**Kick-off: myoelectric partial-hand prosthesis, right hand**

People who have lost all five digits but kept the wrist need a hand that grips. We will build a partial-hand prosthesis with five powered digits, worked by the muscles left in the palm, and a wristband. Volume is 200 a year.

**Wearer.** The first stump is 63 x 40 mm at the heel, 170 mm round, and ends 36 mm past the wrist crease. The wrist is only 146 mm round. Muscle signals come from the ball of the thumb and the ball of the little finger. The band must suit arms 155 to 270 mm round, and the wrist must stay free to bend 60 degrees.

**Targets**
- Wrist crease to middle fingertip: at most 210 mm. Palm, without the thumb: at most 100 mm wide.
- Mass: at most 650 g in all.
- Carry 25 kg on any one digit and 100 kg on four fingers, next to the palm.
- Index fingertip and thumb tip each lift 0.5 kg. A grip must stay shut without power.
- Fingers close in 1.5 s, unloaded.
- The thumb serves both a key grip and a three-finger pinch, and stays where it is set.
- The stump is pushed in and pulled out with up to 100 N.
- One control cuts all motor power, whatever the software does.
- The wearer changes batteries without tools; a battery put in backwards does no harm.
- -40 to +70 °C, sweat, dust and light rain; a drop from 750 mm.

**Money and means.** Works cost is to stay under EUR 6,000, and a tool must pay for itself within two years. We are a small precision workshop for prosthetics with two bench fitters, so hours of handwork per hand are out. Our gear cutter feeds only along a gear's axis.

# The design

## What a shopping bag does to a knuckle

The fingertip loads choose the motors; the bag sizes the knuckles. A bag handle next to the palm lies about 17 mm from the knuckle axis, so 25 kg gives 245 N x 17 mm = 4.2 Nm. Lifting 0.5 kg at the index tip takes about a seventh of that. The drive must therefore be small in power but strong at standstill, and must lock without current.

The 100 kg on four fingers is the same 245 N on each, but it all meets in the frame.

## Thirty-six millimetres of palm

The stump, its liner and a cup round the liner's end use up the first 43.5 mm from the wrist. The little finger's knuckle lies at 80 mm. That leaves 36.5 mm, which decides the layout.

| Question | Chosen | Rejected, and why |
|---|---|---|
| Motors | along each first segment | in the palm: even the shorter gearmotor is 34.2 mm long, which leaves 2.3 mm for any gear |
| Last gear stage | self-locking worm | 2:1 bevel: 2.1 Nm in the gearhead's 2 mm shaft is 1,300 MPa (16T/πd³) |
| Middle joint | tendon from the knuckle | own motor: 4 x 14 g more, and 7.6 A from 5 A packs |
| Thumb rotation | by hand, against friction | sixth motor: 5.2 A from 5 A packs |
| Batteries, controller | in the wristband | in the palm: a pack is 58 mm long |
| Frame | printed for each wearer | carbon laminate: hours of handwork per hand |

The fingers stand at 20 mm pitch. Their gear brackets are 16.5 mm wide and 18.5 mm with the silicone hood, so neighbours pass with 1.5 mm between them.

## A motor that climbs round its own knuckle

Each motor carries its worm round a bronze sector fixed to the knuckle's block. The gearhead gives 64:1, a mitre pair turns the corner at 1:1, and a single-start worm on a 25-tooth pitch gives 25:1: 1,600:1 in all.

The worm has module 0.6 on a 7 mm pitch diameter, a lead angle of 4.9 degrees. It locks as long as friction stays above about 0.08. The model has no brake; should the greased worm creep open when tested, it needs a smaller lead angle or a brake.

The bag puts 245 N x 17 / 7.5 = 555 N on the sector's teeth. They are 6 mm wide, in aluminium bronze, shifted by 0.4 to thicken their roots and topped to stubs. I estimate 360 MPa in the root corner. Phosphor bronze, with a strength of 560, would bear only 1.6 times that; this one's 740 gives 2.1. That is against breaking: it yields at about 400, only 1.1 times the stress, so the teeth may bend a little for good. Our cutter cannot sink a throat, so the teeth are hobbed helical and lapped with a worm.

The gear brackets are of steel and turn on steel spindles, which are greased because dry they could seize.

| Digit | Needed for 0.5 kg | Lasting | At current limit |
|---|---|---|---|
| Index | 4.9 N x (84 + 1.09 x 35) mm = 0.60 Nm | 0.48 Nm | 0.98 Nm |
| Thumb | 4.9 N x 58 mm = 0.28 Nm | 0.26 Nm | 0.60 Nm |

These assume 20 % efficiency after the motor. Both digits exceed their lasting torque, but only while they move; then the worm holds.

At their rated 4.5 V the large motors give 13,500 rpm / 1,600 = 51 degrees a second, and 91 degrees take 1.8 s. So the bridges give them the packs' whole 7.4 V under a current limit, for about 82 degrees a second. There is no encoder: each digit runs onto a hard stop and the controller senses the stall.

## Curling the tip with a cord

A 1 mm Vectran tendon wraps a fixed nose at 5 mm radius and the fingertip's drum at 4.6 mm. The middle joint turns 1.09 times as far as the knuckle. A spring on the back straightens it.

## A thumb that stays put

The thumb turns through 115 degrees, from beside the palm to opposite the fingers. Half a kilogram at its tip acts 52 mm from the pivot: 0.25 Nm. A disc spring presses two bronze washers onto the barrel with 410 N; at a friction of 0.15 and 6.5 mm mean radius they hold 2 x 410 x 0.15 x 6.5 = 0.8 Nm.

## Getting a wide hand through a narrow cuff

The heel is 170 mm round and the wrist 146, so the silicone liner opens with a zip. A 2.4 mm cup in the frame backs the liner's end: 100 N over about 2,000 mm² is 0.05 MPa. A screwed anchor keeps that end in place when the hand is pulled out. Five gold-plated domes button through the liner, two at each muscle and one as reference.

## Wires that bend, packs that cannot be wrong

Inside a digit two 0.5 mm wires lie in a coil, which gives the slack for closing. They turn round the spindle at 2.9 mm radius, away from the worm. Fifteen leads cross the wrist in a bellows, where they meander; I estimate 27 mm spare against 22 needed.

Two packs in series give 7.4 V. Their bays swing on hinges to follow the arm. Toes fit notches at one end of a pack only, and the contacts sit off centre, so a reversed pack rides up and touches nothing. The bridges together are limited to 2 x 1 + 3 x 0.8 = 4.4 A. The power button, held for half a second, works a timer chip that drops the motor supply without the processor.

## What gets a tool at 200 hands

| Pieces | Material | Process |
|---|---|---|
| Frame, gear caps, tips, band, bays, battery cases, straps | PA12 | printed |
| Liner | silicone | printed |
| Housings, 5 a hand | PA6-GF30 | moulded, bores drilled |
| Bevel gears, 10 a hand | stainless 420 | metal injection moulded, hardened |
| Covers, hoods, bellows, button | silicone | moulded |
| Gear brackets | stainless 17-4PH | milled, aged |
| Blocks, bracket feet, knuckle plate, tip cores, pivot barrel | aluminium 7075-T6 | milled |
| Worms | stainless 420 | turned, hardened, ground |
| Sectors | aluminium bronze | milled, hobbed, lapped |
| Thumb plate | stainless 304 | cut and bent |

The housings are moulded because 1,000 a year carry the bag through a 1.15 mm tube wall. That their moulds and those for bevel gears and silicone pay for themselves within two years isn't shown: their prices must be set against the saving per piece. The moulds ask for 0.6 degrees of draft and cores that leave by the two ends. The band's pieces come once or twice a hand, so they are printed. A liner's mould would fit one wearer only and couldn't pay for itself, so the liner is printed like the frame. Bought: gearmotors, cells, connectors, contacts, zip, disc spring, pins and screws.

## Built from the fingertips back

Each digit is finished on the bench. Four fingers are screwed to the knuckle plate, plugged in and slid into the frame from the front; three M3 screws from the back of the hand hold them. Then follow thumb, bellows, liner and band. For service the same three screws free the plate, and 50 mm of spare lead per finger lets it come forward to reach the plugs.

## Against the brief

| Target | Verdict |
|---|---|
| Length 210 mm | met: 97 + 49 + 42 = 188 mm |
| Width 100 mm | met: 89 mm over the thumb plate's screw heads |
| 650 g | open: 620 g as drawn, 49 g of it because the brackets are steel and not aluminium. That leaves 30 g for a stronger frame, the thumb's lock and larger cells, and the shoulder harness alone may take more, so the mass must be worked out again with all of them |
| 25 kg on a digit | missed by the thumb, whose pivot slips sideways. To be tested on the fingers: I estimate 480 MPa in the gear bracket, too near the yield of aluminium, 503, for a carried load. So the brackets are aged 17-4PH steel (1,170 / 480 = 2.4) and the sectors aluminium bronze (740 / 360 = 2.1 against breaking, but about 400 / 360 = 1.1 against yield, so their teeth are to be measured after the test load; if they have bent, the sectors must be wider or of a stronger bronze) |
| 100 kg on four fingers | missed: about 39 MPa in the printed frame against 45, and less when hot; it must be thickened or backed with metal there, worked out for twice the load at +70 °C |
| 0.5 kg at the tips | met for the stroke at the assumed efficiency, above lasting torque |
| Grip without power | to be tested with grease and shaking; it locks while friction exceeds 0.08 |
| Close in 1.5 s | met: 91 / 82 = 1.1 s, at the packs' nominal 7.4 V, and 1.2 s at 6.6 V, below which the hand only opens |
| Thumb grips | holding torque met; where the tips meet is to be tested |
| 100 N in and out | to be tested on the liner |
| Wrist free for 60 degrees | to be tested |
| Arms of 155 to 270 mm | missed by one band: the ratchet gives about 45 mm, so three strap lengths are needed and only the middle one is drawn |
| Power cut-off | to be tested; the timer chip needs no software |
| Battery change | met: the catch lets go at about 6 N without a tool, and a reversed pack's pads miss the contacts by 4.9 mm |
| -40 to +70 °C | missed until the cells are found: I doubt the lithium cells' current in deep cold, so the packs need cells, perhaps larger ones, that give index and thumb their 1 + 0.8 = 1.8 A over the whole range. Below 0 °C the controller holds all five digits together to these 1.8 A and slows the other three first; how fast the hand then closes is to be tested, as is all else in heat and cold |
| Sweat, dust, rain | to be tested: the silicone covers and hoods are the digits' only seals, and the thumb's hood is shorter behind than the fingers', which would strike the pivot |
| 750 mm drop | to be tested |
| EUR 6,000 | not costed; printing without tools and sharing two motor sizes among five digits serve it. Prices and bench time must be added up before release, since lapping, gluing and fitting five digits may take hours too |

Three more weaknesses remain. The motors run above their rated voltage, and above their lasting torque when they lift 0.5 kg: their heating and life must be worked out before release. In its own bending plane the thumb's gears take the bag as the fingers' do, but its pivot's strength has still to be worked out; sideways the pivot slips, so it needs a lock, set by hand, that holds twice the bag, 2 x 245 N x 31 mm = 15.2 Nm. And how much load the socket can hold on the arm depends on the wearer, whatever the digits carry; for bags a strap must run from the frame to a shoulder harness, tried at fitting in steps, with the arm straight and bent, up to the wearer's own limit and at most one 25 kg bag. Its anchorage on the frame, for twice that bag, and its way past wrist and band have still to be worked out. The 100 kg is for a test stand, not for the wearer; whether the brief means it so must still be asked of the buyer.

The stronger frame, the thumb lock, the strap and the cells for the cold are not in the model below yet. Its release waits for the first three, since a load could fall, and for the cells.

design.py (build123d, millimetres) builds the pieces and their assembly, and ends with product, the parts list, where each made piece names the folder of its shop programs. Its other words: bodies: what moves as one, the first standing still; joins: how the copies of a body hold; joints: a tree, each at 0 in the pose drawn; holds_by: the pair that keeps a setting, or hand, or load; stops: copies that meet at the end of a range; couples: gears, screws, belts and cables; springs: their two ends; cables: drawn only; order: each copy with the way it comes from, and how far; show: about six seconds of the product at work; stands: false if it is held, hung or bolted down; mounted: what a wall, door or bench holds; carries: the load of its use; yearly: how many are made in a year; spec: the ratings, loads, sizes and flows of such a product; drives: what moves each axis; tools: tool points with their payload. Part 1 of 4:

FILE: design.py
"""Myoelectric partial-hand prosthesis for a right hand: five powered digits on a fitted frame, and a wristband with controller and batteries.

Hand coordinates: origin in the middle of the wrist rim, X to the fingers, Y to the thumb, Z out of the back of the hand.
Digit coordinates: origin on the knuckle axis, X along the digit, Y along the axis, Z out of its back.
"""

import functools
import math
from bisect import bisect
from itertools import accumulate

from build123d import *


# ---------------------------------------------------------------- layout
HAND = Pos(0, 0, 103.6) * Rot(0, 37, 0) * Rot(0, 0, 225) * Rot(180, 0, 0)
FINGER_PITCH = 20
KNUCKLE_X = {"index": 92, "middle": 97, "ring": 91, "little": 80}
KNUCKLE_Y = {finger: (1.5 - k) * FINGER_PITCH for k, finger in enumerate(KNUCKLE_X)}
KNUCKLE_Z = -7
FINGERS = list(KNUCKLE_X)
DIGITS = [*FINGERS, "thumb"]
FLEXION = {"index": 29, "middle": 25, "ring": 27, "little": 28, "thumb": 25}
TRAVEL = dict.fromkeys(FINGERS, 91) | {"thumb": 60}  # from stop to stop
MIDDLE_BEND = 37
THUMB_BEND = 40  # built in
LONG, SHORT = 49, 41  # knuckle axis to middle joint
SEGMENT = {"index": LONG, "middle": LONG, "ring": SHORT, "little": SHORT, "thumb": SHORT}
LONG_TIP, SHORT_TIP, THUMB_TIP = 42, 37, 32  # middle joint to the end of the cover

# ---------------------------------------------------------------- fits and fasteners
RUNNING_PLAY = 0.03  # reamed bore on a ground pin
METAL_GRIP = 0.02  # interference of a pin in metal
GLUE_PLAY = 0.1  # pin in nylon, pushed in dry and glued at its ends; the fitter clears each printed hole with its drill
PRINT_PLAY = 0.3  # beside a printed face
LEAD_IN = 0.3  # chamfer of bores and shaft ends
DRAFT = 0.6  # degrees, on the moulded housings
SLOPE = math.tan(math.radians(DRAFT))
M2, M25, M3 = 2, 2.5, 3
TAP_DRILL = {M2: 1.6, M25: 2.05, M3: 2.5}
DRILL_POINT = 0.3  # of the diameter, at 118 degrees
CLEARANCE = {M2: 2.2, M25: 2.9, M3: 3.4}  # ISO 273
COUNTERSINK = {M2: 4.5, M3: 6.8}  # ISO 10642
M2_HEAD_ROOM = 4.2
INSERT_D, INSERT_LENGTH = {M2: 3, M3: 4}, {M2: 3, M3: 6}  # heat-set inserts
PIN_D = 2  # straps and bays
JOINT_PIN_D, JOINT_PIN_LENGTH, JOINT_PLAY = 2.5, 12, 0.1  # middle joint: pressed into the core, it runs in the fork's drilled ears
SMALL_PIN_D, SMALL_PIN_LENGTH = 1, 8  # roller and spring hooks
SPINDLE_D, SPINDLE_LENGTH = 2.5, 16  # knuckle

# ---------------------------------------------------------------- gears: 64 in the gearhead, mitre pair, 25 at the worm
MODULE, PRESSURE_ANGLE = 0.6, 25  # worm and sector, lapped as a pair and greased
BACKLASH = 0.03  # on worm and on sector
SECTOR_TEETH, SECTOR_WIDTH = 25, 6  # 25 kg next to the palm are 555 N here
SECTOR_SHIFT = 0.4  # thickens the bronze teeth at the cost of the hardened thread
BEDDING = 0.04  # so deep the lapping sinks the worm's track into each flank
SECTOR_SEAT, SECTOR_FRONT = -3.4, 4.2  # its two flats
SECTOR_R = MODULE * (SECTOR_TEETH / 2 + 1)  # the shifted teeth are topped to stubs
WORM_PITCH_D, WORM_LENGTH = 7, 5.5
WORM_END_D, WORM_CHAMFER = 5, 0.7
WORM_LEAD = math.pi * MODULE
WORM_D = WORM_PITCH_D + 2 * MODULE * (1.1 - SECTOR_SHIFT)
WORM_GAP = WORM_LEAD / 2 + BACKLASH + 2 * SECTOR_SHIFT * MODULE * math.tan(math.radians(PRESSURE_ANGLE))  # on the pitch line
WORM_ROOT_D = WORM_PITCH_D - 2.5 * MODULE
WORM_X = -(MODULE * SECTOR_TEETH + WORM_PITCH_D) / 2
LEAD_ANGLE = math.degrees(math.atan(MODULE / WORM_PITCH_D))  # under 5 degrees: it locks itself
SHAFT_D, SHAFT_FLAT = 2, 0.8  # output shaft of a 10 mm planetary gearhead
JOURNAL_D = 1.98  # the worm's shaft takes the same bevel gear
BEVEL_MODULE, BEVEL_ANGLE = 0.5, 20
BEVEL_TEETH, BEVEL_BACKLASH, BEVEL_PLAY = 14, 0.08, 0.03
BEVEL_BACK, BEVEL_WIDTH, BEVEL_HUB_D = 5, 2.7, 4.6  # its back from the cone's apex
MOTOR_D = 10
MOTOR_LENGTH = {LONG: 41.8, SHORT: 34.2}  # with the gearhead
MOTOR_X, MOTOR_Z = WORM_X + 7.25, 13.3  # the gearhead's face and axis
NOSE_D, NOSE_PITCH = 5.5, 0.5  # the gearhead's mounting thread, screwed home with thread lock at whatever angle
TAG_SIZE, TAG_Y = (1.2, 0.3, 1.6), 2  # terminals on the motor's rear face
BUSH_D, BUSH_LENGTH, BUSH_BORE, BUSH_TIGHT = 3.5, 2, 2.03, 0.025  # the bore closes by 0.015 when pressed
BUSH_FLANGE_D, BUSH_FLANGE = 5, 0.5
THRUST_WASHER, END_PLAY = 0.3, 0.1  # ISO 7089 M2, 300 HV, picked by thickness to set the play
WINDOW = WORM_LENGTH / 2 + THRUST_WASHER + BUSH_FLANGE + END_PLAY / 2  # worm centre to each limb
WORM_FOOT = -5.2
WORM_SEAT = MOTOR_Z - BEVEL_BACK
WORM_TOP = WORM_SEAT + BEVEL_WIDTH

# ---------------------------------------------------------------- gear bracket, its foot and its cap
BRACKET_WIDTH, BRACKET_REAR, BRACKET_TOP, REAR_R = 16.5, WORM_X - 3.25, 8, 1.5
BRACKET_CROWN, CROWN_R = 20.1, 3.5
WALL_X, WALL_R, WALL_CHAMFER = MOTOR_X - 2, 2.6, 1.3  # back of the gearhead's wall
FACE_X, RIM_GAP = MOTOR_X + 1.2, SECTOR_WIDTH + 0.8  # the housing seats on a rim round the gearhead, which ribs the wall past the pegs' holes
LUG_R, LUG_TOP = 4.2, 3.3
FORK_WIDTH, FORK_REAR, FORK_TOP, FORK_R = 9.1, -7.6, 7.5, 1.6
SPIGOT_D = 9.7  # locates the foot
FOOT_FRONT, FOOT_CORNER = -7.7, 1
SCREW_Y, HOUSING_SCREW_Z = 6.5, 5.3
M2_DEPTH, SHORT_M2_DEPTH, TAP_ROOM = 5.7, 4.7, 0.8  # the threads of foot and housing, those of the gear cap, and the drilled length beyond
CROWN_SCREW_Y, CROWN_SCREW_Z, CROWN_SCREW_LENGTH = 6.2, 17, 8  # from behind into the housing; 50 N on the back of the middle joint pull 110 N on each
PEG_Y, PEG_Z, PEG_D, PEG_LENGTH = 6, 8.9, 2.35, 1.2  # two pegs locate the housing and take its shear
PEG_HOLE, PEG_DEPTH = 2.5, 1.4
GEAR_ROOM_R, GEAR_PLAY, GEAR_CAP_WALL = 4.3, 0.4, 0.8  # the rigid cap round mitre gears and worm
GEAR_CAP_SEAT = WORM_TOP + GEAR_PLAY + GEAR_CAP_WALL  # of its two screws

# ---------------------------------------------------------------- knuckle block
BLOCK_WIDTH, BLOCK_TOP, BLOCK_LOW = 9, -5.6, -10.6
BLOCK_REAR, BLOCK_HEEL = -32, 1.5
CHIN_END, CHIN_ANGLE = 9.5, 62  # the closed stop: its end along the digit, and where it leaves the nose
NOSE_R, BLOCK_FILLET = 4.5, 1.6
SLOT_WIDTH = SECTOR_WIDTH + 0.1
MOUNT_X = (-24.3, -29.3)  # screws to the knuckle plate
GROOVE_WIDTH, TENDON_DEPTH, LEAD_DEPTH = 1.5, 1.2, 0.9  # grooves for tendon and motor wires
GROOVE_X, GROOVE_Z, GROOVE_R = -5.1, -8.1, 4
KNOT_X, KNOT_D, KNOT_DEPTH, KNOT_HOLE = -11, 2.8, 4.5, 1.2  # the tendon's knot lies deep in a counterbore, behind a cross hole
TENDON_D, LEAD_D, SIGNAL_D, BATTERY_WIRE_D, THUMB_LEAD_D = 1, 0.7, 0.9, 1.1, 1.5
FLEX_D = 0.5  # the digit's own two wires, fine-stranded for flexing
COIL_R, COIL_PITCH, COIL_EASE = 0.95, 7.6, 6.5
COIL_Y, COIL_Z = -2, 6.1  # the middle of their lane
POTTING_D, POTTING_HEIGHT = 6, 2.2  # sealant over the motor's terminals takes the wires' pull
LEAD_R, LEAD_LEAVES = 2.9, 112  # the motor wires turn round the spindle inside the cheek, shut off from the worm

# ---------------------------------------------------------------- first segment, middle joint and covers
FLANGE_X, FLANGE_LOW, SEAT_TOP = MOTOR_X + 8, 3.5, 8.5  # the seats of the two lower screws
NECK_X, NECK_END, NECK_LOW = 1.5, 11, 10  # between these the flange tapers into the tube
PILOT_D, PILOT_DEPTH = 1.6, 6.6  # for the thread-forming crown screws
TUBE_R, TUBE_END, MOTOR_BORE = 6.4, 7.2, 10.5  # the tube ends so far short of the middle joint; bent by 25 kg it stays clear of the motor
TAG_ROOM_D, TAG_ROOM, TAG_WAY = 6.4, 2.5, 3.6  # behind the motor; it takes the terminals at any angle
KEEL_X, KEEL_LOW, KEEL_R, CHIN_PAD = 5.2, 3.3, 2.8, 4  # as wide as the block
CHANNEL_WIDTH, CHANNEL_LOW, CHANNEL_END = 7.3, 4.2, 12.4  # it ends so far short of the middle joint
RIB_THICK, RIB_TOP = 0.85, 7.6  # parts the tendon's lane from the wires'
MOUTH_WIDTH, MOUTH_X, MOUTH_TOP = 7.6, 9.5, 6.2  # leads tendon and wires in from the block's cheeks
MIDDLE_Z = 10.5
EAR_R, EAR_WIDTH, EAR_GAP, EAR_LOW = 7, 8.4, 3.9, 7
ROLLER_D, ROLLER_WIDTH, ROLLER_BORE = 2.5, 3.5, 1.1
ROLLER_BACK, SLOT_BACK, ROLLER_Z, ROLLER_BOSS_R = 10.5, 15, 4.2, 1.7  # behind the middle joint
DRUM_R, CORE_WIDTH, CORE_END = 4.1, 3.5, 19
CORE_TOP, CORE_WAIST, CORE_LOW = 1.7, -2, -3
CORE_EYE_R, CORE_GRIP, DRUM_END = 2.8, 0.01, 200  # the eye round the pin, its interference, and the angle at which the drum runs out to it
CORE_SCREW_X, CORE_SCREW_Y, CORE_SCREW_Z = (11, 16), 3.3, -0.65
CORE_SCREW_HOLE = 2.4  # in the tip shell, ISO 273 medium
TENDON_X, TENDON_HOLE, SLEEVE_D, SLEEVE_DEPTH = 4.2, 1.4, 2, 1.8
HOOK_R, HOOK_ANGLE = 5.5, 60  # the spring's pin in the fork
SPRING_PIN = (25.5, 3)  # its pin in the tip
SPRING_D, SPRING_WIRE, SPRING_COILS = 3.5, 0.45, 36  # 0.35 N/mm
SPRING_FREE, SPRING_WORKING = 19.5, (24.3, 33.2)  # inside its hooks; straight it gives 1.7 N and 9 N mm; closed it lies over the core's eye, with 4.8 N and 950 MPa in the hooks
COUPLING = (NOSE_R + TENDON_D / 2) / (DRUM_R + TENDON_D / 2)  # middle joint to knuckle
COVER_X, THUMB_COVER_X = 7, -3  # where the covers begin
COVER_WALL, COVER_STRETCH = 1.4, 0.2
JOINT_WALL = 0.7  # in 15 Shore A it wrinkles at about 6 N mm, so the spring straightens it
HOOD_WALL, HOOD_LOW, HOOD_LIP = 1, -5.2, 0.5
HOOD_MOUTH = (BRACKET_WIDTH, MOTOR_Z + TUBE_R + 0.1, 6.8)  # inside: width, top and shoulder radius
HOOD_R = BRACKET_CROWN + HOOD_WALL
THUMB_HOOD = [(-14, HOOD_LOW), (3, HOOD_LOW), (3.9, 0), (3.9, 8.3), (-3.5, 15.5), (-3.5, 22), (-31, 22), (-14, 5)]  # its edges from the side: clear of the pivot behind, and of the thumb's cover in front

# ---------------------------------------------------------------- thumb pivot, along its own X from the cap's rear face
PIVOT_AT = (10, 30, -40.5)
THUMB_TURN, THUMB_SWING = 10, 115
THUMB_SPLAY = 45  # between the pivot's axis and the open thumb
PIVOT_D, PIVOT_EDGE, CAP_EDGE_R = 17, 0.4, 1.5
CAP_LENGTH, BARREL_LENGTH, ROTOR_LENGTH = 4.3, 7, 4.5
DISC_D, DISC_BORE, DISC_THICK = 16, 8.2, 0.6  # DIN 2093 B 16, 1.05 high when free
DISC_GAP, FRICTION_WASHER = 0.7, 1  # in this gap the disc spring presses with 410 N, which holds 0.8 N m
WASHER_D, WASHER_BORE, WASHER_HOLE = 16.8, 8.2, 2.6
PIVOT_BORE, PIVOT_JOURNAL = 8, 7.96
JOURNAL_FLATS, WASHER_FLATS = 7, 7.1  # two flats turn the washers with the rotor, so that they slip on the barrel and the disc spring slips on nothing
CAP_PILOT, CAP_RECESS, HEAD_ROOM = 1, 2, 6
ROTOR_SLOT, KEY_WIDTH = 1.5, BLOCK_WIDTH + 0.1  # keys the thumb block
BARREL_X = CAP_LENGTH + DISC_GAP + FRICTION_WASHER
ROTOR_X = BARREL_X + BARREL_LENGTH + FRICTION_WASHER
SEAT_X = ROTOR_X + ROTOR_LENGTH - ROTOR_SLOT
ROTOR_JOURNAL = ROTOR_X - CAP_LENGTH + CAP_PILOT
STOP_R, STOP_SLOT, STOP_DEPTH = 6.25, 2.7, 2.5
STOP_PIN_D, STOP_PIN_LENGTH, STOP_PIN_SEAT = 2.5, 6, ROTOR_LENGTH - ROTOR_SLOT  # in the floor of the rotor's slot
STOP_ANGLES = (-THUMB_SWING, 0)  # in the barrel, whose foot points to -Y
BARREL_FOOT, SOLE_SIZE, SOLE_CORNER = 12, (20, 2.1, 20), 3  # the barrel's sole, so far from its axis
SOLE_SCREWS = [(along, beside) for along in (-6.5, 6.5) for beside in (-6.5, 6.5)]  # 25 kg on the thumb pull 400 N on each
SCREW_TIP_ROOM = 1  # in the frame, under the barrel's screws
THUMB_SEAT, THUMB_SEAT_HALF = (-22.5, -1.5), 6.4  # the block's rear face, in digit coordinates
THUMB_RISER, THUMB_BELLY, THUMB_THREAD = -17, (-20, -13), 5.7
HAIRPIN_X, HAIRPIN_R = -12.7, 2.2  # turns the motor wires, so that they leave the block along the pivot's axis and close to it
ANGLE_SHEET, ANGLE_WIDTH, ANGLE_CORNER = 3, 24, 4
ANGLE_FREE_Y, ANGLE_SIDE_Y, ANGLE_END_Z = 19, 42, -8
ANGLE_X = PIVOT_AT[0] + BARREL_X + BARREL_LENGTH / 2
ANGLE_Z = PIVOT_AT[2] + BARREL_FOOT + ANGLE_SHEET
ANGLE_SCREW_X, ANGLE_SCREW_Z = (ANGLE_X - 7.5, ANGLE_X + 7.5), -13  # two screws in each leg
SIDE_SCREWS = [Pos(x, ANGLE_SIDE_Y, ANGLE_SCREW_Z) * Rot(-90, 0, 0) for x in ANGLE_SCREW_X]
PALM_SCREWS = [Pos(x, PIVOT_AT[1], ANGLE_Z) * Rot(180, 0, 0) for x in ANGLE_SCREW_X]
ANGLE_SCREWS = SIDE_SCREWS + PALM_SCREWS
BARREL_SCREWS = [Pos(ANGLE_X + along, PIVOT_AT[1] + beside, ANGLE_Z - ANGLE_SHEET) * Rot(180, 0, 0) for along, beside in SOLE_SCREWS]

# ---------------------------------------------------------------- frame and liner; rows are x, y0, y1, z0, z1, fullness, widest line
LINER_WALL = 1.5
FRAME_ROWS = [
    (0, -32.8, 36.5, -25.5, 21, 2.35, 0),
    (6, -34.5, 37, -30, 21.5, 2.4, 0),
    (14, -36.5, 37.5, -32.5, 22, 2.4, 0),
    (30, -39, 39, -30.5, 21.5, 2.6, 0),
    (52, -42, 42, -29, 21, (3.4, 2.7), 0),
    (72, -44, 44, -24, 20, (4.2, 3.6), 0),
    (90, -44, 44, -22, 19, (4.4, 4.2), 0),
    (112, -43, 43, -21, 17, (4.4, 4.2), 0)]
ROOM_ROWS = [  # the frame's inside beyond the liner, for plate, plugs and wires
    (34.5, -37.2, 37.2, -27.7, 19, (2.75, 2.6), 0),
    (52, -39.6, 39.6, -26.6, 18.6, (3.4, 2.7), 0),
    (72, -40.4, 41.6, -21.6, 17.6, (4.2, 3.6), 0),
    (94, -40.4, 41.6, -19.4, 16.3, (4.4, 4.2), 0)]
BED_ROWS = [  # beds the liner and cups its end; the mouth is 180 mm round, the filled liner 179
    (-0.5, -31.6, 35, -24, 19.3, 2.35, 0),
    (6, -32.4, 35, -24.1, 19.4, 2.35, 0),
    (14, -32.6, 35, -24.2, 19.4, 2.35, 0),
    (22, -32.6, 34.9, -24.2, 18.2, 2.35, 0),
    (41.1, -31.2, 33.7, -24.2, 14.7, 2.35, 0)]
LINER_ROWS = [  # inside, 146 mm round at the cuff and 64 x 40 at the heel of the hand
    (0, -27, 29, -21.1, 19, 2.2, 0),
    (6, -29.8, 31.5, -22.7, 19.1, 2.3, 0),
    (14, -32.1, 34.3, -23.9, 19.2, 2.35, 0),
    (22, -32.4, 34.7, -24, 18, 2.35, 0),
    (41, -31, 33.5, -24, 14.5, 2.35, 0)]
LINER_END, LINER_END_R = LINER_ROWS[-1][0], 10
CUP_WALL, FRONT_LIP = 2.4, 9  # the cup takes a push on the hand; the lip stiffens the frame's front
ANCHOR = Pos(LINER_END - LINER_WALL, 1, -4.5) * Rot(0, -90, 0)  # on the inside of the liner's end; Z points to the wrist
ANCHOR_D, ANCHOR_THICK, ANCHOR_SPIGOT, ANCHOR_BOSS_D = 18, 1.2, 7, 8
ANCHOR_REACH = BED_ROWS[-1][0] - ANCHOR.position.X
ANCHOR_SEAT = ANCHOR * Pos(0, 0, -ANCHOR_REACH)
END_PAD_THICK = 2
ZIP = Pos(0, 21, 12.5) * Rot(-35, 0, 0)  # on the back of the cuff, thumb side; Z points outward
ZIP_LENGTH, ZIP_CHAIN, ZIP_WIDTH, ZIP_TAPE = 22, 4, 12, 0.5  # a No. 3 coil zip
FACET_Y = -42.6  # the flat beside the little finger
SEAM, SEAM_WIDTH, SEAM_DEPTH = [(69, -8.7), (92, -11.5)], 1, 0.9  # the crease along its palm edge, in x and z
RIM_X = {-48: 91, -30: 97, -10: 106, 10: 109, 30: 105, 48: 99}  # the front of the frame, across the hand
RIM_PROFILE = [(-20, 24), (-5, 17), (0, 6), (-2, -7), (-11, -15), (-18, -26)]
POCKET_WIDTH, POCKET_R, POCKET_PLAY = 20.4, 5.5, 0.6  # one for each knuckle
POCKET_FLOOR, POCKET_LIP, CUSP_Z = -8, 1, 12
KEY_Z, KEY_OUTLINE, KEY_END = -5, [(-1, 7), (12, 4), (27, 9.5)], 32  # keyhole through which the liner locks
RIM_TRIM = [(-1, -14), (-1, -45), (6, -45)]  # the rim slants back on the little-finger side
BOX_ROWS = [(x, -17, 17, 0, 30, 5, 12) for x in (-6, 20, 36)]  # the cable box on the back of the hand
BOX_LEAN, BOX_EDGE_R = 14, 4
BOX_ROOM = (23, 31, 28)  # its width, front and roof inside
SOCKET_PORT = Pos(4.5, 0, 25) * Rot(0, -52, 0)  # Z points along the bellows
PLATE_THICK, PLATE_RIB, PLATE_SLOT, PLATE_PLAY = 4, 1.5, BLOCK_WIDTH + 0.2, PRINT_PLAY
PLATE_FRONT, PLATE_HALF, PLATE_CORNER = -21.5, 36, 2.6  # its front lies behind each knuckle
PLATE_Z = KNUCKLE_Z + BLOCK_TOP
PLATE_REAR = [(47, -PLATE_HALF), (47, -22), (60, 2), (60, PLATE_HALF)]
PLATE_SCREWS = [(53, -20), (64.5, 0), (65.5, 20)]
PLATE_SCREW_GRIP, POST_D, POST_REAR, SHELF_RIB = 5, 9.6, (42.5, 51, 52), 5  # the pillars that take the 100 kg
KNEE_TOP = 10  # a knee runs from each pillar to the plate's front edge, on which a load pries
PLATE_WASHER, WASHER_ROOM = (3.2, 7, 0.5), 7.5  # ISO 7089 M3 spreads each screw's pull over the nylon
PLUG_SIZE, SOCKET_LENGTH, PLUG_Y = (2.5, 4, 2.6), 3, -2  # two-pole micro connector of each digit
LOOP_X, LOOP_Z, LOOP_R = -31, 10, 8  # from each knuckle: 50 mm of spare lead, so that the plate comes out far enough to reach plugs and screws
THUMB_PORT = Pos(50, 25, -26.6) * Rot(20, 0, 0)  # Z points into the palm
GROMMET_D, GROMMET_LENGTH, GROMMET_SQUEEZE, PORT_BOSS_D = 6, 3.5, 0.6, 8.5  # it seals the port and keeps the thumb's plug home
SIGNAL_PLUG_SIZE, SIGNAL_PLUG = (4, 8.5, 2.6), (23, -7.25, 21.7)  # parts the liner from the harness; on the cable box's wall
DOME_D, DOME_HEIGHT, DOME_RIM = 8, 2, 0.5
DOME_NECK_D, DOME_BUTTON_D, DOME_BUTTON = 3, 4.4, 1
PAD_D, PAD_THICK, PAD_SINK = 10, 2, 0.2  # the liner round each dome
ELECTRODE_SITES = [(26, -21), (14, -13), (26, -3), (14, 7), (26, 15)]  # on the palm: a pair on the ball of the little finger, the reference, a pair on the ball of the thumb
SIGNAL_WAY, SIGNAL_BAND = 1.3, (28.3, 35.4)  # a groove in the bed for each dome's lead, and one for all five round the thumb side
TUNNEL_Z = (15.9, 18.9)  # takes the motor wires over the cup

# ---------------------------------------------------------------- wristband: origin on the arm's axis at its front, X to the wrist
BAND_AT = Pos(-70, -3, 8) * Rot(-12, 7, 2)
BAND_LENGTH = 62
CASE_WIDTH, CASE_LOW, CASE_TOP = 32, 25, 34.5
CASE_WALL, CASE_CORNER, LID_THICK = 1.5, 3, 2
BAND_PORT_Z, PORT_WALL = 31, 2
BELLOWS_SIZE, BELLOWS_SWELL = (22, 11), (2, 4)  # at its ends, and more in the middle
BELLOWS_FOLDS, BELLOWS_FOLD = 9, 1.2
WAVES, WAVE_RISE, WAVE_MARGIN = 10, 2.9, 0.08  # the wires meander in the bellows: 27 mm to spare, where 60 degrees of the wrist take 22
BELLOWS_NECK, BELLOWS_FLANGE, BELLOWS_WALL = (19, 7), (21, 8), 1.2
FERRULE_FLANGE, FERRULE_SLOT, FERRULE_SQUEEZE = (21, 6.4), (15, 3.2), 0.2  # in each neck of the bellows; the finished harness passes its slot
BAY = Pos(-BAND_LENGTH / 2, -29.3, 9.2) * Rot(57, 0, 0)  # the floor of the bay on the little-finger side
BAYS = [BAY, Pos(-BAND_LENGTH / 2, -BAY.position.Y, BAY.position.Z) * Rot(-BAY.orientation.X, 0, 0)]
BAY_FLOOR, BAY_RIM, BAY_RIM_HEIGHT, BAY_PLAY = 2.6, 1.5, 2, PRINT_PLAY
HINGE = BAY * Pos(0, 18, -3.8) * Rot(0, 90, 0)  # Z along the pin on which the bay swings
HINGE_EYE, HINGE_LUG = 23.4, 8  # the bay's eye, and the body's lug at each of its ends
HINGE_LUG_X = (HINGE_EYE + HINGE_LUG) / 2 + PRINT_PLAY
BATTERY_SIZE, BATTERY_EDGE_R = (58, 42, 8), 3.5
BATTERY_WALL, BATTERY_END, BATTERY_FLOOR = 1.2, 3, 1
CATCH_WIDTH, CATCH_HEIGHT, CATCH_LIP = 12, 5.5, 1
CATCH_BARB, CATCH_LEDGE, CATCH_BEAM, CATCH_SPAN = 0.8, 1.5, 1.3, 36  # it lets go at about 6 N
CATCH_TRAVEL, TETHER_NECK, TETHER_HEAD = 1, (5, 3), (1.5, 7)  # a T in the floor stops it
BACK_WALL, BACK_LEAN = 4, 8  # the bay's rear wall, and the degrees by which the pack tilts in against it
TOE_SIZE, TOE_Y = (1.5, 5, 1.6), 12  # two toes hold the pack's rear; a pack turned round rides on them
CELL_SIZE = (48, 34, 5)  # 503448
CONTACT_SIZE, CONTACT_PITCH, PAD_Z = (8, 3, 1.6), 5, 0.4
CONTACT_X = 6  # off centre, so that they miss the pads of a pack turned round
WIRE_WAY, WIRE_WINDOW = 4, (26, 31.8)  # the battery wires hug the hinge's eye and rise through a notch in the case's edge, potted between these heights
BOW_POCKET, U_TURN_R = (-5, 8, 2.5, 16), 4.5  # x and y of the bay's pocket for their slack, and the turn that brings one pair out the other way round
SWING_OUT, SWING_IN, HEEL_REACH = 20, 25, 3.7  # degrees until the bay's edge lands on the case's wall, and its heel under the case's floor
STRAP_R, STRAP_Z, STRAP_X = 60, 33, -23  # the straps' arc
STRAP_ANGLE, STRAP_END = 39, 14  # degrees to the eyes, and to the free end
STRAP_WIDTH, STRAP_THICK = 32, 1.6
EYE_R, WING_X, STRAP_PIN_LENGTH = 2.3, (-56, -2), 40
EYE_RAMP = 8  # degrees over which the ratchet strap's tail is lifted onto the other strap's eye
RATCHET_WIDTH, RATCHET_THICK, RATCHET_TOOTH = 16, 1.2, 1
RATCHET_STEP, RATCHET_END, RATCHET_TEETH, PAWL_ANGLE = 2.8, -30, range(-7, 10), -7  # degrees, and teeth from the pawl
BUCKLE_WIDTH, BUCKLE_HEIGHT, BUCKLE_ANGLES = 28, 5.2, (-13, 10)
BUCKLE_SCREW_X, PAWL_WIDTH, PAWL_THICK = 11.2, 10, 1.9  # the pawl lifts at 4 N
BOARD_X, BOARD_WIDTH, BOARD_CORNER = (-60, -12), 28, 1.5
BOARD_Z, BOARD_THICK = 28.3, 1.2
BOARD_TOP = BOARD_Z + BOARD_THICK
BOARD_SCREWS, BOSS_D = [(-22.5, 0), (-55.5, -4)], 5.4
SOCKET_X, MOTOR_SOCKET_Y, SIGNAL_SOCKET_Y, BATTERY_SOCKET_Y = -15.5, 4.5, -7.7, 7.5
BATTERY_WAYS, BATTERY_PITCH, BATTERY_SOCKET_ENDS = (2, 4), 2, 4  # Pico-Lock 2.0, little side and thumb side: the two leads can't be swapped
BUTTON_X, BUTTON_D, SWITCH_SIZE = -BAND_LENGTH / 2, 9, (3, 2.5, 1.6)
BUTTON_LIP, BUTTON_GAP = 0.5, 0.1  # a lid printed 0.25 low leans on the switch with 0.4 N of its 1.5 N
GUARD_D, GUARD_HEIGHT = (10.6, 13), 1.2  # a rim that stands above the button
LAMP_AT, LAMP_D = (-39, 0), 2
TRIMMERS, TRIMMER_HOLE = [(-36, -5), (-36, -11)], 2.5
BUNG_HEAD, BUNG_SQUEEZE = (4.5, 0.6), 0.5  # shuts each trimmer's hole after fitting


# ================================================================ sculpted bodies
def section(x, y0, y1, z0, z1, n, mid, slope, side):
    """The outline across X at x: y0 to y1 wide at height mid, z0 to z1 high; n is its fullness above and below. side 1 keeps the upper half."""
    y, half, edges = (y0 + y1) / 2, (y1 - y0) / 2, []
    for high, power in zip((z1 - mid, z0 - mid), n):
        lean = min(slope * abs(high), 0.6 * half)
        turns = [k * math.pi / 400 for k in range(401)]
        rise = [abs(math.sin(t)) ** (2 / power) if 0 < k < 400 else 0 for k, t in enumerate(turns)]
        fine = [(x, y + (half - lean * r) * math.copysign(abs(math.cos(t)) ** (2 / power), math.cos(t)), mid + high * r) for t, r in zip(turns, rise)]
        run = [0, *accumulate(math.dist(a, b) for a, b in zip(fine, fine[1:]))]
        spots = [(bisect(run, s := run[-1] * k / 12) - 1, s) for k in range(1, 12)]
        inner = [Vector(fine[i]) + (Vector(fine[i + 1]) - Vector(fine[i])) * ((s - run[i]) / (run[i + 1] - run[i])) for i, s in spots]
        ways = [Vector(0, -lean, sign * high).normalized() * (run[-1] / 12) for sign in (1, -1)]
        edges.append(Edge.make_spline([Vector(fine[0]), *inner, Vector(fine[-1])], ways, parameters=list(range(13)), scale=False))
    return Wire([edges[0], Edge.make_line((x, y0, mid), (x, y1, mid))] if side else edges)


def rounded(row, depth, how):
    """Rows that close an end over depth: a "dome", a barrel about "y", or "flat" with an edge of that radius."""
    x, y0, y1, z0, z1, n, mid = row
    y, out = (y0 + y1) / 2, []
    for f in (0.12, 0.2, 0.3, 0.4, 0.5, 0.6, 0.7, 0.8, 0.87, 0.93, 0.97, 0.99, 1):
        fy, fz = {"dome": (f, f), "y": (1, f), "flat": (1, 1)}[how]
        edge = abs(depth) * (1 - f) * (how == "flat")
        out.append((x + depth * (1 - math.sqrt(1 - f * f)), y + (y0 - y) * fy + edge, y + (y1 - y) * fy - edge, mid + (z0 - mid) * fz + edge, mid + (z1 - mid) * fz - edge, n, mid))
    return out


def even(rows, count):
    """Rows at even steps, on curves that pass through the given ones and never overshoot them."""
    flat = [(*r[:5], *(r[5] if isinstance(r[5], tuple) else (r[5], r[5])), r[6]) for r in rows]
    steps = [math.hypot(b[0] - a[0], max(abs(v - u) for u, v in zip(a[1:5], b[1:5]))) for a, b in zip(flat, flat[1:])]
    rates = [[(v - u) / h for u, v in zip(a, b)] for a, b, h in zip(flat, flat[1:], steps)]
    slopes = [rates[0], *([2 * p * q / (p + q) if p * q > 0 else 0 for p, q in zip(a, b)] for a, b in zip(rates, rates[1:])), rates[-1]]
    out = []
    for i in range(count):
        s, k = i * sum(steps) / (count - 1), 0
        while k < len(steps) - 1 and s > steps[k]:
            s, k = s - steps[k], k + 1
        t, h = s / steps[k], steps[k]
        r = [(1 + 2 * t) * (1 - t) ** 2 * a + t * (1 - t) ** 2 * h * p + t * t * (3 - 2 * t) * b + t * t * (t - 1) * h * q for a, b, p, q in zip(flat[k], flat[k + 1], slopes[k], slopes[k + 1])]
        out.append((*r[:5], (r[5], r[6]), r[7]))
    return out


def body(rows, wall=0.0, start=None, end=None, side=0, draft=0, bend=None, count=22):
    """A smooth solid along X through rows. start and end, (depth, kind), close it; with wall it is the room inside, which runs past an open end.
    bend, (x, z, degrees), curls it round a joint that lies along Y."""
    rows = [(*r[:6], r[6] if len(r) > 6 else (r[3] + r[4]) / 2) for r in rows]
    if wall:
        rate = lambda k, i: (rows[min(k + 1, len(rows) - 1)][i] - rows[max(k - 1, 0)][i]) / (rows[min(k + 1, len(rows) - 1)][0] - rows[max(k - 1, 0)][0])
        rows = [(r[0], *(r[i] + wall * math.hypot(1, rate(k, i)) * (1 if i % 2 else -1) for i in range(1, 5)), *r[5:]) for k, r in enumerate(rows)]
    for sign, how in ((1, start), (-1, end)):
        first, *rest = rows[::sign]
        first = (first[0] + sign * (wall if how else -0.5 * bool(wall)), *first[1:])
        rows = ((rounded(first, sign * max(how[0] - wall, 1), how[1]) if how else [first]) + rest)[::sign]
    wires = []
    for row in even(rows, count):
        wire = section(*row, math.tan(math.radians(draft)), side)
        if bend:
            t = min(max((row[0] - bend[0] + 10) / 20, 0), 1)
            wire = Pos(bend[0], 0, bend[1]) * Rot(0, bend[2] * t * t * (3 - 2 * t), 0) * Pos(-bend[0], 0, -bend[1]) * wire
        wires.append(wire)
    return Solid.make_loft(wires)


def polar(radius, degrees):
    return radius * math.cos(math.radians(degrees)), radius * math.sin(math.radians(degrees))


def across(y):
    """The side view at y; its normal points to -Y."""
    return Plane.XZ.offset(-y)


def mouths(piece, d, axis):
    """The two outermost rims of the bore of this diameter."""
    rims = piece.edges().filter_by(GeomType.CIRCLE).filter_by(lambda e: abs(2 * e.radius - d) < 0.005).sort_by(axis)
    return [rims[0], rims[-1]]


LOW, HIGH = (Align.CENTER, Align.CENTER, Align.MIN), (Align.CENTER, Align.CENTER, Align.MAX)
ALONG_Y = Rot(-90, 0, 0)  # lays a piece's Z along +Y


# ================================================================ gears
def tooth_gap(teeth, backlash, module, pressure_angle, shift=0.0):
    """One gap between involute teeth, about +X."""
    pitch, angle = module * teeth / 2, math.radians(pressure_angle)
    base, root, tip = pitch * math.cos(angle), pitch - (1.25 - shift) * module, pitch + 1.2 * module
    involute = lambda r: math.tan(math.acos(base / r)) - math.acos(base / r)
    half = lambda r: math.degrees((math.pi / 2 - 2 * shift * math.tan(angle)) / teeth + backlash / (2 * pitch) + involute(r) - involute(pitch))
    foot = max(base, root + 0.15 * module)
    radii = [foot + (tip - foot) * k / 4 for k in range(5)]
    with BuildSketch() as gap:
        with BuildLine():
            for sign in (1, -1):
                Spline([polar(r, sign * half(r)) for r in radii])
            Polyline(polar(foot, half(foot)), polar(root, 0.85 * half(foot)), polar(root, -0.85 * half(foot)), polar(foot, -half(foot)))
            Polyline(polar(tip, half(tip)), (tip + module, 0), polar(tip, -half(tip)))
        make_face()
    return gap.sketch.face().outer_wire()


def sector_blank(radius=SECTOR_R):
    with BuildSketch() as blank:
        Circle(radius)
        with Locations((SECTOR_FRONT, SECTOR_SEAT)):
            Rectangle(2 * radius, 2 * radius, align=(Align.MAX, Align.MIN), mode=Mode.INTERSECT)
    return blank.sketch


def make_worm_sector():
    """Fixed to the block by the spindle and its flat; the worm travels round it."""
    twist = math.degrees(SECTOR_WIDTH * math.tan(math.radians(LEAD_ANGLE)) / (MODULE * SECTOR_TEETH / 2))
    gap = tooth_gap(SECTOR_TEETH, BACKLASH, MODULE, PRESSURE_ANGLE, SECTOR_SHIFT)
    groove = Solid.make_loft([Pos(0, 0, k * SECTOR_WIDTH) * Rot(0, 0, 180 + k * twist) * gap for k in (-0.6, 0.6)], ruled=True)
    with BuildPart() as sector:
        extrude(sector_blank(), amount=SECTOR_WIDTH / 2, both=True)
        with PolarLocations(0, SECTOR_TEETH):
            add(groove, mode=Mode.SUBTRACT)
        Hole((SPINDLE_D - METAL_GRIP) / 2)
        chamfer(mouths(sector, SPINDLE_D - METAL_GRIP, Axis.Z), LEAD_IN)
    return sector.part


def make_worm():
    """Single start, right hand, in one with its shaft."""
    width = lambda r: WORM_GAP / 2 + (r - WORM_PITCH_D / 2) * math.tan(math.radians(PRESSURE_ANGLE))
    root, tip, half, shaft = WORM_ROOT_D / 2, WORM_D / 2 + 0.1, WORM_LENGTH / 2, JOURNAL_D / 2
    with BuildPart() as turn:
        with BuildSketch(Plane.XZ):
            Polygon((root, -width(root)), (tip, -width(tip)), (tip, width(tip)), (root, width(root)), align=None)
        sweep(path=Edge.make_helix(WORM_LEAD, WORM_LEAD, WORM_PITCH_D / 2), is_frenet=True)
    with BuildPart() as worm:
        with BuildSketch(Plane.XZ):
            Polygon((0, WORM_FOOT), (shaft - LEAD_IN, WORM_FOOT), (shaft, WORM_FOOT + LEAD_IN), (shaft, -half), (WORM_END_D / 2, -half), (WORM_D / 2, WORM_CHAMFER - half),
                    (WORM_D / 2, half - WORM_CHAMFER), (WORM_END_D / 2, half), (shaft, half), (shaft, WORM_TOP - LEAD_IN), (shaft - LEAD_IN, WORM_TOP), (0, WORM_TOP), align=None)
        revolve(axis=Axis.Z)
        for k in range(5):
            add(Pos(0, 0, (k - 2.5) * WORM_LEAD) * turn.part, mode=Mode.SUBTRACT)
        with Locations((SHAFT_FLAT, 0, WORM_SEAT)):  # flat that drives and seats the bevel gear
            Box(SHAFT_D, SHAFT_D, BEVEL_BACK, align=(Align.MIN, Align.CENTER, Align.MIN), mode=Mode.SUBTRACT)
    return worm.part


def bevel_point(height, along=1.0):
    """Radius and z of the point that lies height above the pitch cone, at this share of the cone distance."""
    pitch, rise = BEVEL_MODULE * BEVEL_TEETH / 2, height * math.sqrt(0.5)
    return (pitch + rise) * along, BEVEL_BACK - (pitch - rise) * along


def make_bevel_gear():
    """Straight mitre gear with a D bore; its back lies at z = 0."""
    pitch = BEVEL_MODULE * BEVEL_TEETH / 2
    back_cone = lambda share: Plane((0, 0, BEVEL_BACK - 2 * pitch * share), x_dir=(1, 0, 1), z_dir=(-1, 0, 1))
    groove = Solid.make_loft([back_cone(share) * tooth_gap(BEVEL_TEETH * math.sqrt(2), BEVEL_BACKLASH * share, BEVEL_MODULE * share, BEVEL_ANGLE) for share in (1.1, 0.5)], ruled=True)
    tip, heel = bevel_point(BEVEL_MODULE), bevel_point(-1.6 * BEVEL_MODULE)
    toe = bevel_point(BEVEL_MODULE, (BEVEL_BACK - BEVEL_WIDTH) / (BEVEL_BACK - tip[1]))
    with BuildPart() as gear:
        with BuildSketch(Plane.XZ):
            Polygon((0, 0), (BEVEL_HUB_D / 2 - 0.05, 0), (BEVEL_HUB_D / 2, heel[1]), heel, tip, toe, (0, BEVEL_WIDTH), align=None)
        revolve(axis=Axis.Z)
        with PolarLocations(0, BEVEL_TEETH, start_angle=180 / BEVEL_TEETH):
            add(groove, mode=Mode.SUBTRACT)
        with BuildSketch():
            Circle((SHAFT_D + BEVEL_PLAY) / 2)
            with Locations((SHAFT_FLAT + BEVEL_PLAY / 2, 0)):
                Rectangle(SHAFT_D, SHAFT_D, align=(Align.MIN, Align.CENTER), mode=Mode.SUBTRACT)
        extrude(amount=BEVEL_WIDTH, mode=Mode.SUBTRACT)
    return gear.part


# ================================================================ knuckle
def make_worm_bush():
    """The back of its flange lies at z = 0."""
    bore, seat = BUSH_BORE / 2, (BUSH_D + BUSH_TIGHT) / 2
    with BuildPart() as bush:
        with BuildSketch(Plane.XZ):
            Polygon((bore, -BUSH_FLANGE), (BUSH_FLANGE_D / 2, -BUSH_FLANGE), (BUSH_FLANGE_D / 2, 0), (seat, 0), (seat, BUSH_LENGTH - LEAD_IN), (seat - LEAD_IN / 2, BUSH_LENGTH), (bore, BUSH_LENGTH), align=None)
        revolve(axis=Axis.Z)
    return bush.part


def crown_outline(low, grow=0.0, size=(BRACKET_WIDTH, BRACKET_CROWN, CROWN_R)):
    """The round-shouldered section of the knuckle, from height low upward; size is its width, top and shoulder radius."""
    with BuildSketch() as outline:
        with Locations((0, low)):
            Rectangle(size[0] + 2 * grow, size[1] + grow - low, align=(Align.CENTER, Align.MIN))
        fillet(outline.vertices().group_by(Axis.Y)[-1], size[2] + grow)
    return outline.sketch


def pair(y, z):
    return (y, z), (-y, z)


def bracket_side(corner=0.0):
    """The bracket's side view; corner is what a cutter leaves at the foot of the wall's front."""
    with BuildSketch() as side:
        Circle(LUG_R)
        with Locations((0, LUG_TOP)):
            Rectangle(2 * LUG_R, LUG_R, align=(Align.CENTER, Align.MIN), mode=Mode.SUBTRACT)
        Polygon((BRACKET_REAR, -LUG_R), (0, -LUG_R), (0, LUG_TOP), (FACE_X, LUG_TOP), (FACE_X, BRACKET_CROWN), (WALL_X, BRACKET_CROWN), (WALL_X, BRACKET_TOP),
                (BRACKET_REAR, BRACKET_TOP), align=None)
        fillet(side.vertices().sort_by_distance((WALL_X, BRACKET_TOP))[0], WALL_R)
        fillet(side.vertices().sort_by_distance((BRACKET_REAR, BRACKET_TOP))[0], REAR_R)
        chamfer(side.vertices().sort_by_distance((WALL_X, BRACKET_CROWN))[0], WALL_CHAMFER)
        if corner:
            fillet(side.vertices().sort_by_distance((FACE_X, LUG_TOP))[0], corner)
    return side.sketch


def gearhead_recess():
    """The inside of the bracket's rim, seen from the front; below, it opens for the sector."""
    half, low = RIM_GAP / 2, FORK_TOP - 1
    waist = MOTOR_Z - math.sqrt((MOTOR_BORE / 2) ** 2 - half ** 2)
    with BuildLine() as rim:
        Line((half, low), (half, waist))
        ThreePointArc((half, waist), (0, MOTOR_Z + MOTOR_BORE / 2), (-half, waist))
        Line((-half, waist), (-half, low))
    return rim.wire()


def make_gear_bracket():
    """Carries gearmotor and worm, and turns on the spindle by two lugs."""
    rim = gearhead_recess()
    with BuildPart() as bracket:
        extrude(Plane.XZ * bracket_side(), amount=BRACKET_WIDTH / 2, both=True)
        extrude(Plane.YZ * crown_outline(-LUG_R), amount=-2 * BRACKET_REAR, both=True, mode=Mode.INTERSECT)
        with Locations((0, 0, WINDOW)):  # fork round worm, sector and block
            Box(-3 * BRACKET_REAR, FORK_WIDTH, 3 * WINDOW, align=HIGH, mode=Mode.SUBTRACT)
        with BuildSketch(Plane.XY.offset(FORK_TOP)):
            with Locations((FORK_REAR, 0)):
                RectangleRounded(2 * FORK_WIDTH, FORK_WIDTH, FORK_R, align=(Align.MIN, Align.CENTER))
        extrude(amount=-FORK_TOP, mode=Mode.SUBTRACT)
        with Locations((WORM_X, 0, -WINDOW)):  # seat of the foot's spigot, in line with the bush
            Cylinder(SPIGOT_D / 2, LUG_R, align=HIGH, mode=Mode.SUBTRACT)
            Cylinder(BUSH_D / 2, MOTOR_Z, align=LOW, mode=Mode.SUBTRACT)
        chamfer(mouths(bracket, BUSH_D, Axis.Z)[0], LEAD_IN)
        with Locations(*((WORM_X, side * SCREW_Y, -LUG_R) for side in (1, -1))):
            Cylinder(M2 / 2, M2_DEPTH, align=LOW, mode=Mode.SUBTRACT)
            Hole(TAP_DRILL[M2] / 2)
            with Locations((0, 0, LUG_R + BRACKET_TOP)):  # the gear cap's screws enter from above
                Cylinder(M2 / 2, SHORT_M2_DEPTH, align=HIGH, mode=Mode.SUBTRACT)
        with BuildSketch(Plane.YZ.offset(MOTOR_X)):
            with BuildLine():
                add(rim)
                Line(rim @ 0, rim @ 1)
            make_face()
        extrude(amount=FACE_X - MOTOR_X, dir=(1, 0, 0), mode=Mode.SUBTRACT)
        with Locations(Plane.YZ.offset(FACE_X)):
            with Locations((0, MOTOR_Z)):  # M5.5 x 0.5 for the gearhead's nose
                Cylinder(NOSE_D / 2, FACE_X - WALL_X, align=HIGH, mode=Mode.SUBTRACT)
            with Locations(*pair(SCREW_Y, HOUSING_SCREW_Z)):
                Cylinder(M2 / 2, M2_DEPTH, align=HIGH, mode=Mode.SUBTRACT)
                Cylinder(TAP_DRILL[M2] / 2, M2_DEPTH + TAP_ROOM, align=HIGH, mode=Mode.SUBTRACT)
            with Locations(*pair(CROWN_SCREW_Y, CROWN_SCREW_Z)):
                Hole(CLEARANCE[M2] / 2)
            with Locations(*pair(PEG_Y, PEG_Z)):
                Cylinder(PEG_HOLE / 2, PEG_DEPTH, align=HIGH, mode=Mode.SUBTRACT)
        with Locations(Plane.XZ):
            Hole((SPINDLE_D + RUNNING_PLAY) / 2)
        chamfer(mouths(bracket, SPINDLE_D + RUNNING_PLAY, Axis.Y), LEAD_IN)
    return bracket.part


def make_bracket_foot():
    """The bracket's lowest limb; it lands on the block when the digit is fully open."""
    with BuildPart() as foot:
        with BuildSketch(Plane.XY.offset(BLOCK_TOP)):
            with Locations((BRACKET_REAR, 0)):
                RectangleRounded(FOOT_FRONT - BRACKET_REAR, BRACKET_WIDTH, FOOT_CORNER, align=(Align.MIN, Align.CENTER))
        extrude(amount=-WINDOW - BLOCK_TOP)
        with BuildSketch(Plane.XY.offset(-LUG_R)):
            with Locations((WORM_X, 0)):
                Circle(BRACKET_WIDTH)
                Circle((SPIGOT_D - RUNNING_PLAY) / 2, mode=Mode.SUBTRACT)
        extrude(amount=LUG_R, mode=Mode.SUBTRACT)
        chamfer(foot.edges().group_by(Axis.Z)[-1].filter_by(GeomType.CIRCLE), LEAD_IN)
        with Locations((WORM_X, 0, -WINDOW)):
            CounterSinkHole(BUSH_D / 2, BUSH_D / 2 + LEAD_IN, counter_sink_angle=90)
        with Locations(*((WORM_X, side * SCREW_Y) for side in (1, -1))):
            Hole(CLEARANCE[M2] / 2)
    return foot.part


def block_outline(tail, travel):
    """Corners (x, z, radius) of a knuckle block's side view, from the nose's rear round the tail to the chin, on which the closed digit's keel stops."""
    leave = polar(NOSE_R, CHIN_ANGLE)
    throat = leave[0] + (leave[1] - KEEL_LOW) * math.tan(math.radians(CHIN_ANGLE))
    closed = lambda x, z: tuple(Vector(x, z).rotate(Axis.Z, -travel))[:2]
    chin = [(*closed(CHIN_END, KEEL_LOW), 0.5), (*closed(throat, KEEL_LOW), BLOCK_FILLET), (*closed(*leave), 0)]
    return [(-NOSE_R, 0, 0), (-NOSE_R, BLOCK_TOP, BLOCK_FILLET), *tail, (BLOCK_HEEL, BLOCK_LOW, 1), *chin]


def thumb_seat(z):
    """A point of the thumb block's rear face, z above the pivot's axis."""
    up = polar(z, 90 - THUMB_SPLAY)
    return THUMB_SEAT[0] + up[0], THUMB_SEAT[1] + up[1]


FINGER_BLOCK = block_outline([(BLOCK_REAR, BLOCK_TOP, 0.5), (BLOCK_REAR, BLOCK_LOW, 0.5)], TRAVEL["index"])

THUMB_BLOCK = block_outline([(THUMB_RISER, BLOCK_TOP, BLOCK_FILLET), (THUMB_RISER, 2.1, 0.5), (*thumb_seat(THUMB_SEAT_HALF), 0.3), (*thumb_seat(-THUMB_SEAT_HALF), 0.5), (*THUMB_BELLY, 3)],
                            TRAVEL["thumb"])
LEAD_GROOVE = [(-LEAD_R, 0, 0), (-LEAD_R, GROOVE_Z, GROOVE_R), (BLOCK_REAR - 2, GROOVE_Z, 0)]
HAIRPIN_CORNER = HAIRPIN_X - HAIRPIN_R / math.tan(math.radians(THUMB_SPLAY / 2))
THUMB_GROOVE = [*LEAD_GROOVE[:2], (HAIRPIN_CORNER, GROOVE_Z, HAIRPIN_R), (HAIRPIN_CORNER + polar(9, -THUMB_SPLAY)[0], GROOVE_Z + polar(9, -THUMB_SPLAY)[1], 0)]
TENDON_GROOVE = [(GROOVE_X, -1, 0), (GROOVE_X, GROOVE_Z, GROOVE_R), (KNOT_X, GROOVE_Z, 0)]


def rounded_wire(corners):
    """An open line through (x, y, radius) corners."""
    with BuildLine() as line:
        FilletPolyline([c[:2] for c in corners], radius=[c[2] for c in corners[1:-1]]) if len(corners) > 2 else Line(corners[0][:2], corners[1][:2])
    return line.wire()


def lead_turn(radius, first, last):
    """An arc round the spindle between two angles, and the tangent on which it leaves the cheek."""
    with BuildLine() as turn:
        arc = ThreePointArc(*(polar(radius, a) for a in (first, (first + last) / 2, last)))
        PolarLine(arc @ 1, 6, last - 90)
    return turn.wire()


def lead_way(corners):
    """The middle of the motor wires' groove, out to where they lie when the digit is open."""
    return Wire([*rounded_wire(corners).edges(), *lead_turn(LEAD_R, 180, LEAD_LEAVES).edges()])


def knuckle_block(outline, lead_groove, travel):
    """Two cheeks hold the sector. The motor wires lie in a groove in one of them, under the bracket's lug, and swing in its fan-shaped mouth."""
    side, lead, hub = rounded_wire(outline), lead_way(lead_groove), lead_turn(LEAD_R - GROOVE_WIDTH / 2, LEAD_LEAVES, LEAD_LEAVES - travel)
    with BuildPart() as block:
        with BuildSketch(Plane.XZ):
            with BuildLine():
                add(side)
                ThreePointArc(outline[-1][:2], (0, NOSE_R), outline[0][:2])
            make_face()
        extrude(amount=BLOCK_WIDTH / 2, both=True)
        with Locations((0, 0, SECTOR_SEAT)):
            Box(3 * NOSE_R, SLOT_WIDTH, 2 * NOSE_R, align=LOW, mode=Mode.SUBTRACT)
        with BuildSketch(across(-BLOCK_WIDTH / 2)):
            with BuildLine():
                add(hub)
                Polyline(hub @ 0, polar(LEAD_R, LEAD_LEAVES), polar(2 * NOSE_R, LEAD_LEAVES - 70), polar(3 * NOSE_R, 0), hub @ 1)
            make_face()
            SlotArc(lead, GROOVE_WIDTH)
        extrude(amount=-LEAD_DEPTH, mode=Mode.SUBTRACT)
        with Locations(Plane.XZ):
            Hole((SPINDLE_D - METAL_GRIP) / 2)
        chamfer(mouths(block, SPINDLE_D - METAL_GRIP, Axis.Y), LEAD_IN)
    return block.part


def make_knuckle_block():
    """The tendon runs over the rim of the other cheek, down a groove and through the block to its knot."""
    tendon = rounded_wire(TENDON_GROOVE)
    with BuildPart() as block:
        add(knuckle_block(FINGER_BLOCK, LEAD_GROOVE, TRAVEL["index"]))
        with BuildSketch(across(BLOCK_WIDTH / 2)):
            SlotArc(tendon, GROOVE_WIDTH)
        extrude(amount=TENDON_DEPTH, mode=Mode.SUBTRACT)
        with Locations(across(-BLOCK_WIDTH / 2)), Locations((KNOT_X, GROOVE_Z)):
            CounterBoreHole(KNOT_HOLE / 2, KNOT_D / 2, KNOT_DEPTH)
        with Locations(*((x, 0) for x in MOUNT_X)):
            Hole(M25 / 2)
    return block.part


THUMB_AXIS = Pos(THUMB_SEAT[0], 0, THUMB_SEAT[1]) * Rot(0, THUMB_SPLAY, 0)  # X along the pivot, in digit coordinates


def make_thumb_block():
    with BuildPart() as block:
        add(knuckle_block(THUMB_BLOCK, THUMB_GROOVE, TRAVEL["thumb"]))
        with Locations(THUMB_AXIS * Rot(0, 90, 0)):
            Cylinder(M3 / 2, THUMB_THREAD, align=LOW, mode=Mode.SUBTRACT)
            Cylinder(TAP_DRILL[M3] / 2, THUMB_THREAD + TAP_ROOM, align=LOW, mode=Mode.SUBTRACT)
    return block.part


def hood_body(wall):
    """What the bracket sweeps behind the knuckle axis, and the blend to the finger's cover in front of it, grown by wall."""
    rear, ahead, mouth = crown_outline(0, wall), crown_outline(HOOD_LOW - 1, wall), crown_outline(HOOD_LOW - 1, wall, HOOD_MOUTH)
    with BuildPart() as swept:
        revolve((Plane.YZ * rear).faces(), Axis((0, 0, 0), (0, -1, 0)), 180)
        loft([Plane.YZ.offset(x) * outline for x, outline in ((0, ahead), (NECK_X, ahead), (COVER_X + 0.5, mouth))], ruled=True)
    return swept.part


def make_gear_cap():
    """Shuts in the mitre gears and their grease; its apron closes the fork behind the worm."""
    outside, outer_r, apron_low = hood_body(0), GEAR_ROOM_R + GEAR_CAP_WALL, PRINT_PLAY - WINDOW
    gear_face, gear_tip = WORM_X + BEVEL_BACK - BEVEL_WIDTH - GEAR_PLAY, WORM_X + BEVEL_BACK - bevel_point(BEVEL_MODULE)[1]
    with BuildPart() as cap:
        with BuildSketch(Plane.XY.offset(BRACKET_TOP)) as plan:
            with Locations((WALL_X - 0.2, 0)):
                Rectangle(WALL_X - 0.2 - WORM_X + outer_r + 0.1, BRACKET_WIDTH + 1, align=(Align.MAX, Align.CENTER))
            fillet(plan.vertices().group_by(Axis.X)[0], 3.5)
        extrude(amount=BRACKET_CROWN)
        fillet(cap.edges().filter_by(Axis.Y).group_by(Axis.Z)[0].sort_by(Axis.X)[-1], WALL_R + PRINT_PLAY)
        add(outside, mode=Mode.INTERSECT)
        for top, front, width in ((BRACKET_TOP, BRACKET_REAR - 0.2, 6.6), (-apron_low, BRACKET_REAR + 1.2, FORK_WIDTH - 2 * PRINT_PLAY)):
            with BuildSketch(Plane.XY.offset(apron_low)):
                with Locations((WORM_X, 0)):
                    Circle(outer_r)
                with Locations((front, 0)):
                    Rectangle(outer_r, width, align=(Align.MAX, Align.CENTER), mode=Mode.INTERSECT)
            extrude(amount=top - apron_low)
        with BuildSketch(Plane.XY.offset(apron_low)), Locations((WORM_X + BEVEL_BACK, 0)):  # for the worm and its gear, open to the front
            SlotCenterToCenter(2 * BEVEL_BACK, 2 * GEAR_ROOM_R)
        extrude(amount=WORM_TOP + GEAR_PLAY - apron_low, mode=Mode.SUBTRACT)
        with BuildSketch(Plane.XZ), Locations((0, MOTOR_Z)):  # for the motor's gear
            Polygon((gear_face, 0), (WALL_X, 0), (WALL_X, GEAR_ROOM_R - 0.05), (gear_tip - 0.1, GEAR_ROOM_R - 0.05), (gear_face, GEAR_ROOM_R - 1.3), align=None)
        revolve(axis=Axis((0, 0, MOTOR_Z), (1, 0, 0)), mode=Mode.SUBTRACT)
        with Locations(*((WORM_X, side * SCREW_Y) for side in (1, -1))):
            Hole(CLEARANCE[M2] / 2)
        with BuildSketch(Plane.XY.offset(GEAR_CAP_SEAT)), Locations(*((WORM_X - 3, side * (SCREW_Y + 3)) for side in (1, -1))):
            RectangleRounded(M2_HEAD_ROOM + 6, M2_HEAD_ROOM + 6, M2_HEAD_ROOM / 2)
        extrude(amount=BRACKET_CROWN, mode=Mode.SUBTRACT)
        with BuildSketch(Plane.YZ), Locations(*pair(CROWN_SCREW_Y + 3, CROWN_SCREW_Z + 3)):  # clears the crown screws' heads
            RectangleRounded(M2_HEAD_ROOM + 6, M2_HEAD_ROOM + 6, M2_HEAD_ROOM / 2)
        extrude(amount=BRACKET_REAR, mode=Mode.SUBTRACT)
    return cap.part


def hood_side():
    """The hood's edges from the side: level below, cut back in front for the closing finger."""
    with BuildSketch(Plane.XZ) as side:
        Polygon((-2 * HOOD_R, HOOD_LOW), (3, HOOD_LOW), (COVER_X, 1.6), (COVER_X, 2 * HOOD_R), (-2 * HOOD_R, 2 * HOOD_R), align=None)
        fillet(side.vertices().group_by(Axis.Y)[0].sort_by(Axis.X)[-1], 5)
    return side.sketch


def knuckle_hood(side):
    """A silicone hood over the gears, round about the knuckle axis; two lips hook under the bracket."""
    outside, inside = hood_body(HOOD_WALL), hood_body(0)
    with BuildPart() as hood:
        add(outside)
        add(inside, mode=Mode.SUBTRACT)
        extrude(side, amount=BRACKET_WIDTH, both=True, mode=Mode.INTERSECT)
        with Locations(*((-3, sign * BRACKET_WIDTH / 2, HOOD_LOW) for sign in (1, -1))):
            Box(5, 2 * HOOD_LIP, -LUG_R - HOOD_LOW, align=LOW)
    return hood.part


def make_knuckle_cover():
    return knuckle_hood(hood_side())


def make_thumb_hood():
    """Shorter behind than the fingers', which would strike the pivot."""
    with BuildSketch(Plane.XZ) as side:
        Polygon(*THUMB_HOOD, align=None)
    return knuckle_hood(side.sketch)


# ================================================================ first segment and tip
def motor_end(length):
    return MOTOR_X + MOTOR_LENGTH[length] + 0.3


def housing_neck(grow=0.0):
    """The flange, and its taper into the tube."""
    flange, end = crown_outline(FLANGE_LOW, grow), crown_outline(NECK_LOW, grow - 0.3, (2 * TUBE_R, MOTOR_Z + TUBE_R, TUBE_R - 0.1))
    with BuildPart() as neck:
        loft([Plane.YZ.offset(x) * outline for x, outline in ((MOTOR_X, flange), (NECK_X, flange), (NECK_END, end))], ruled=True)
    return neck.part
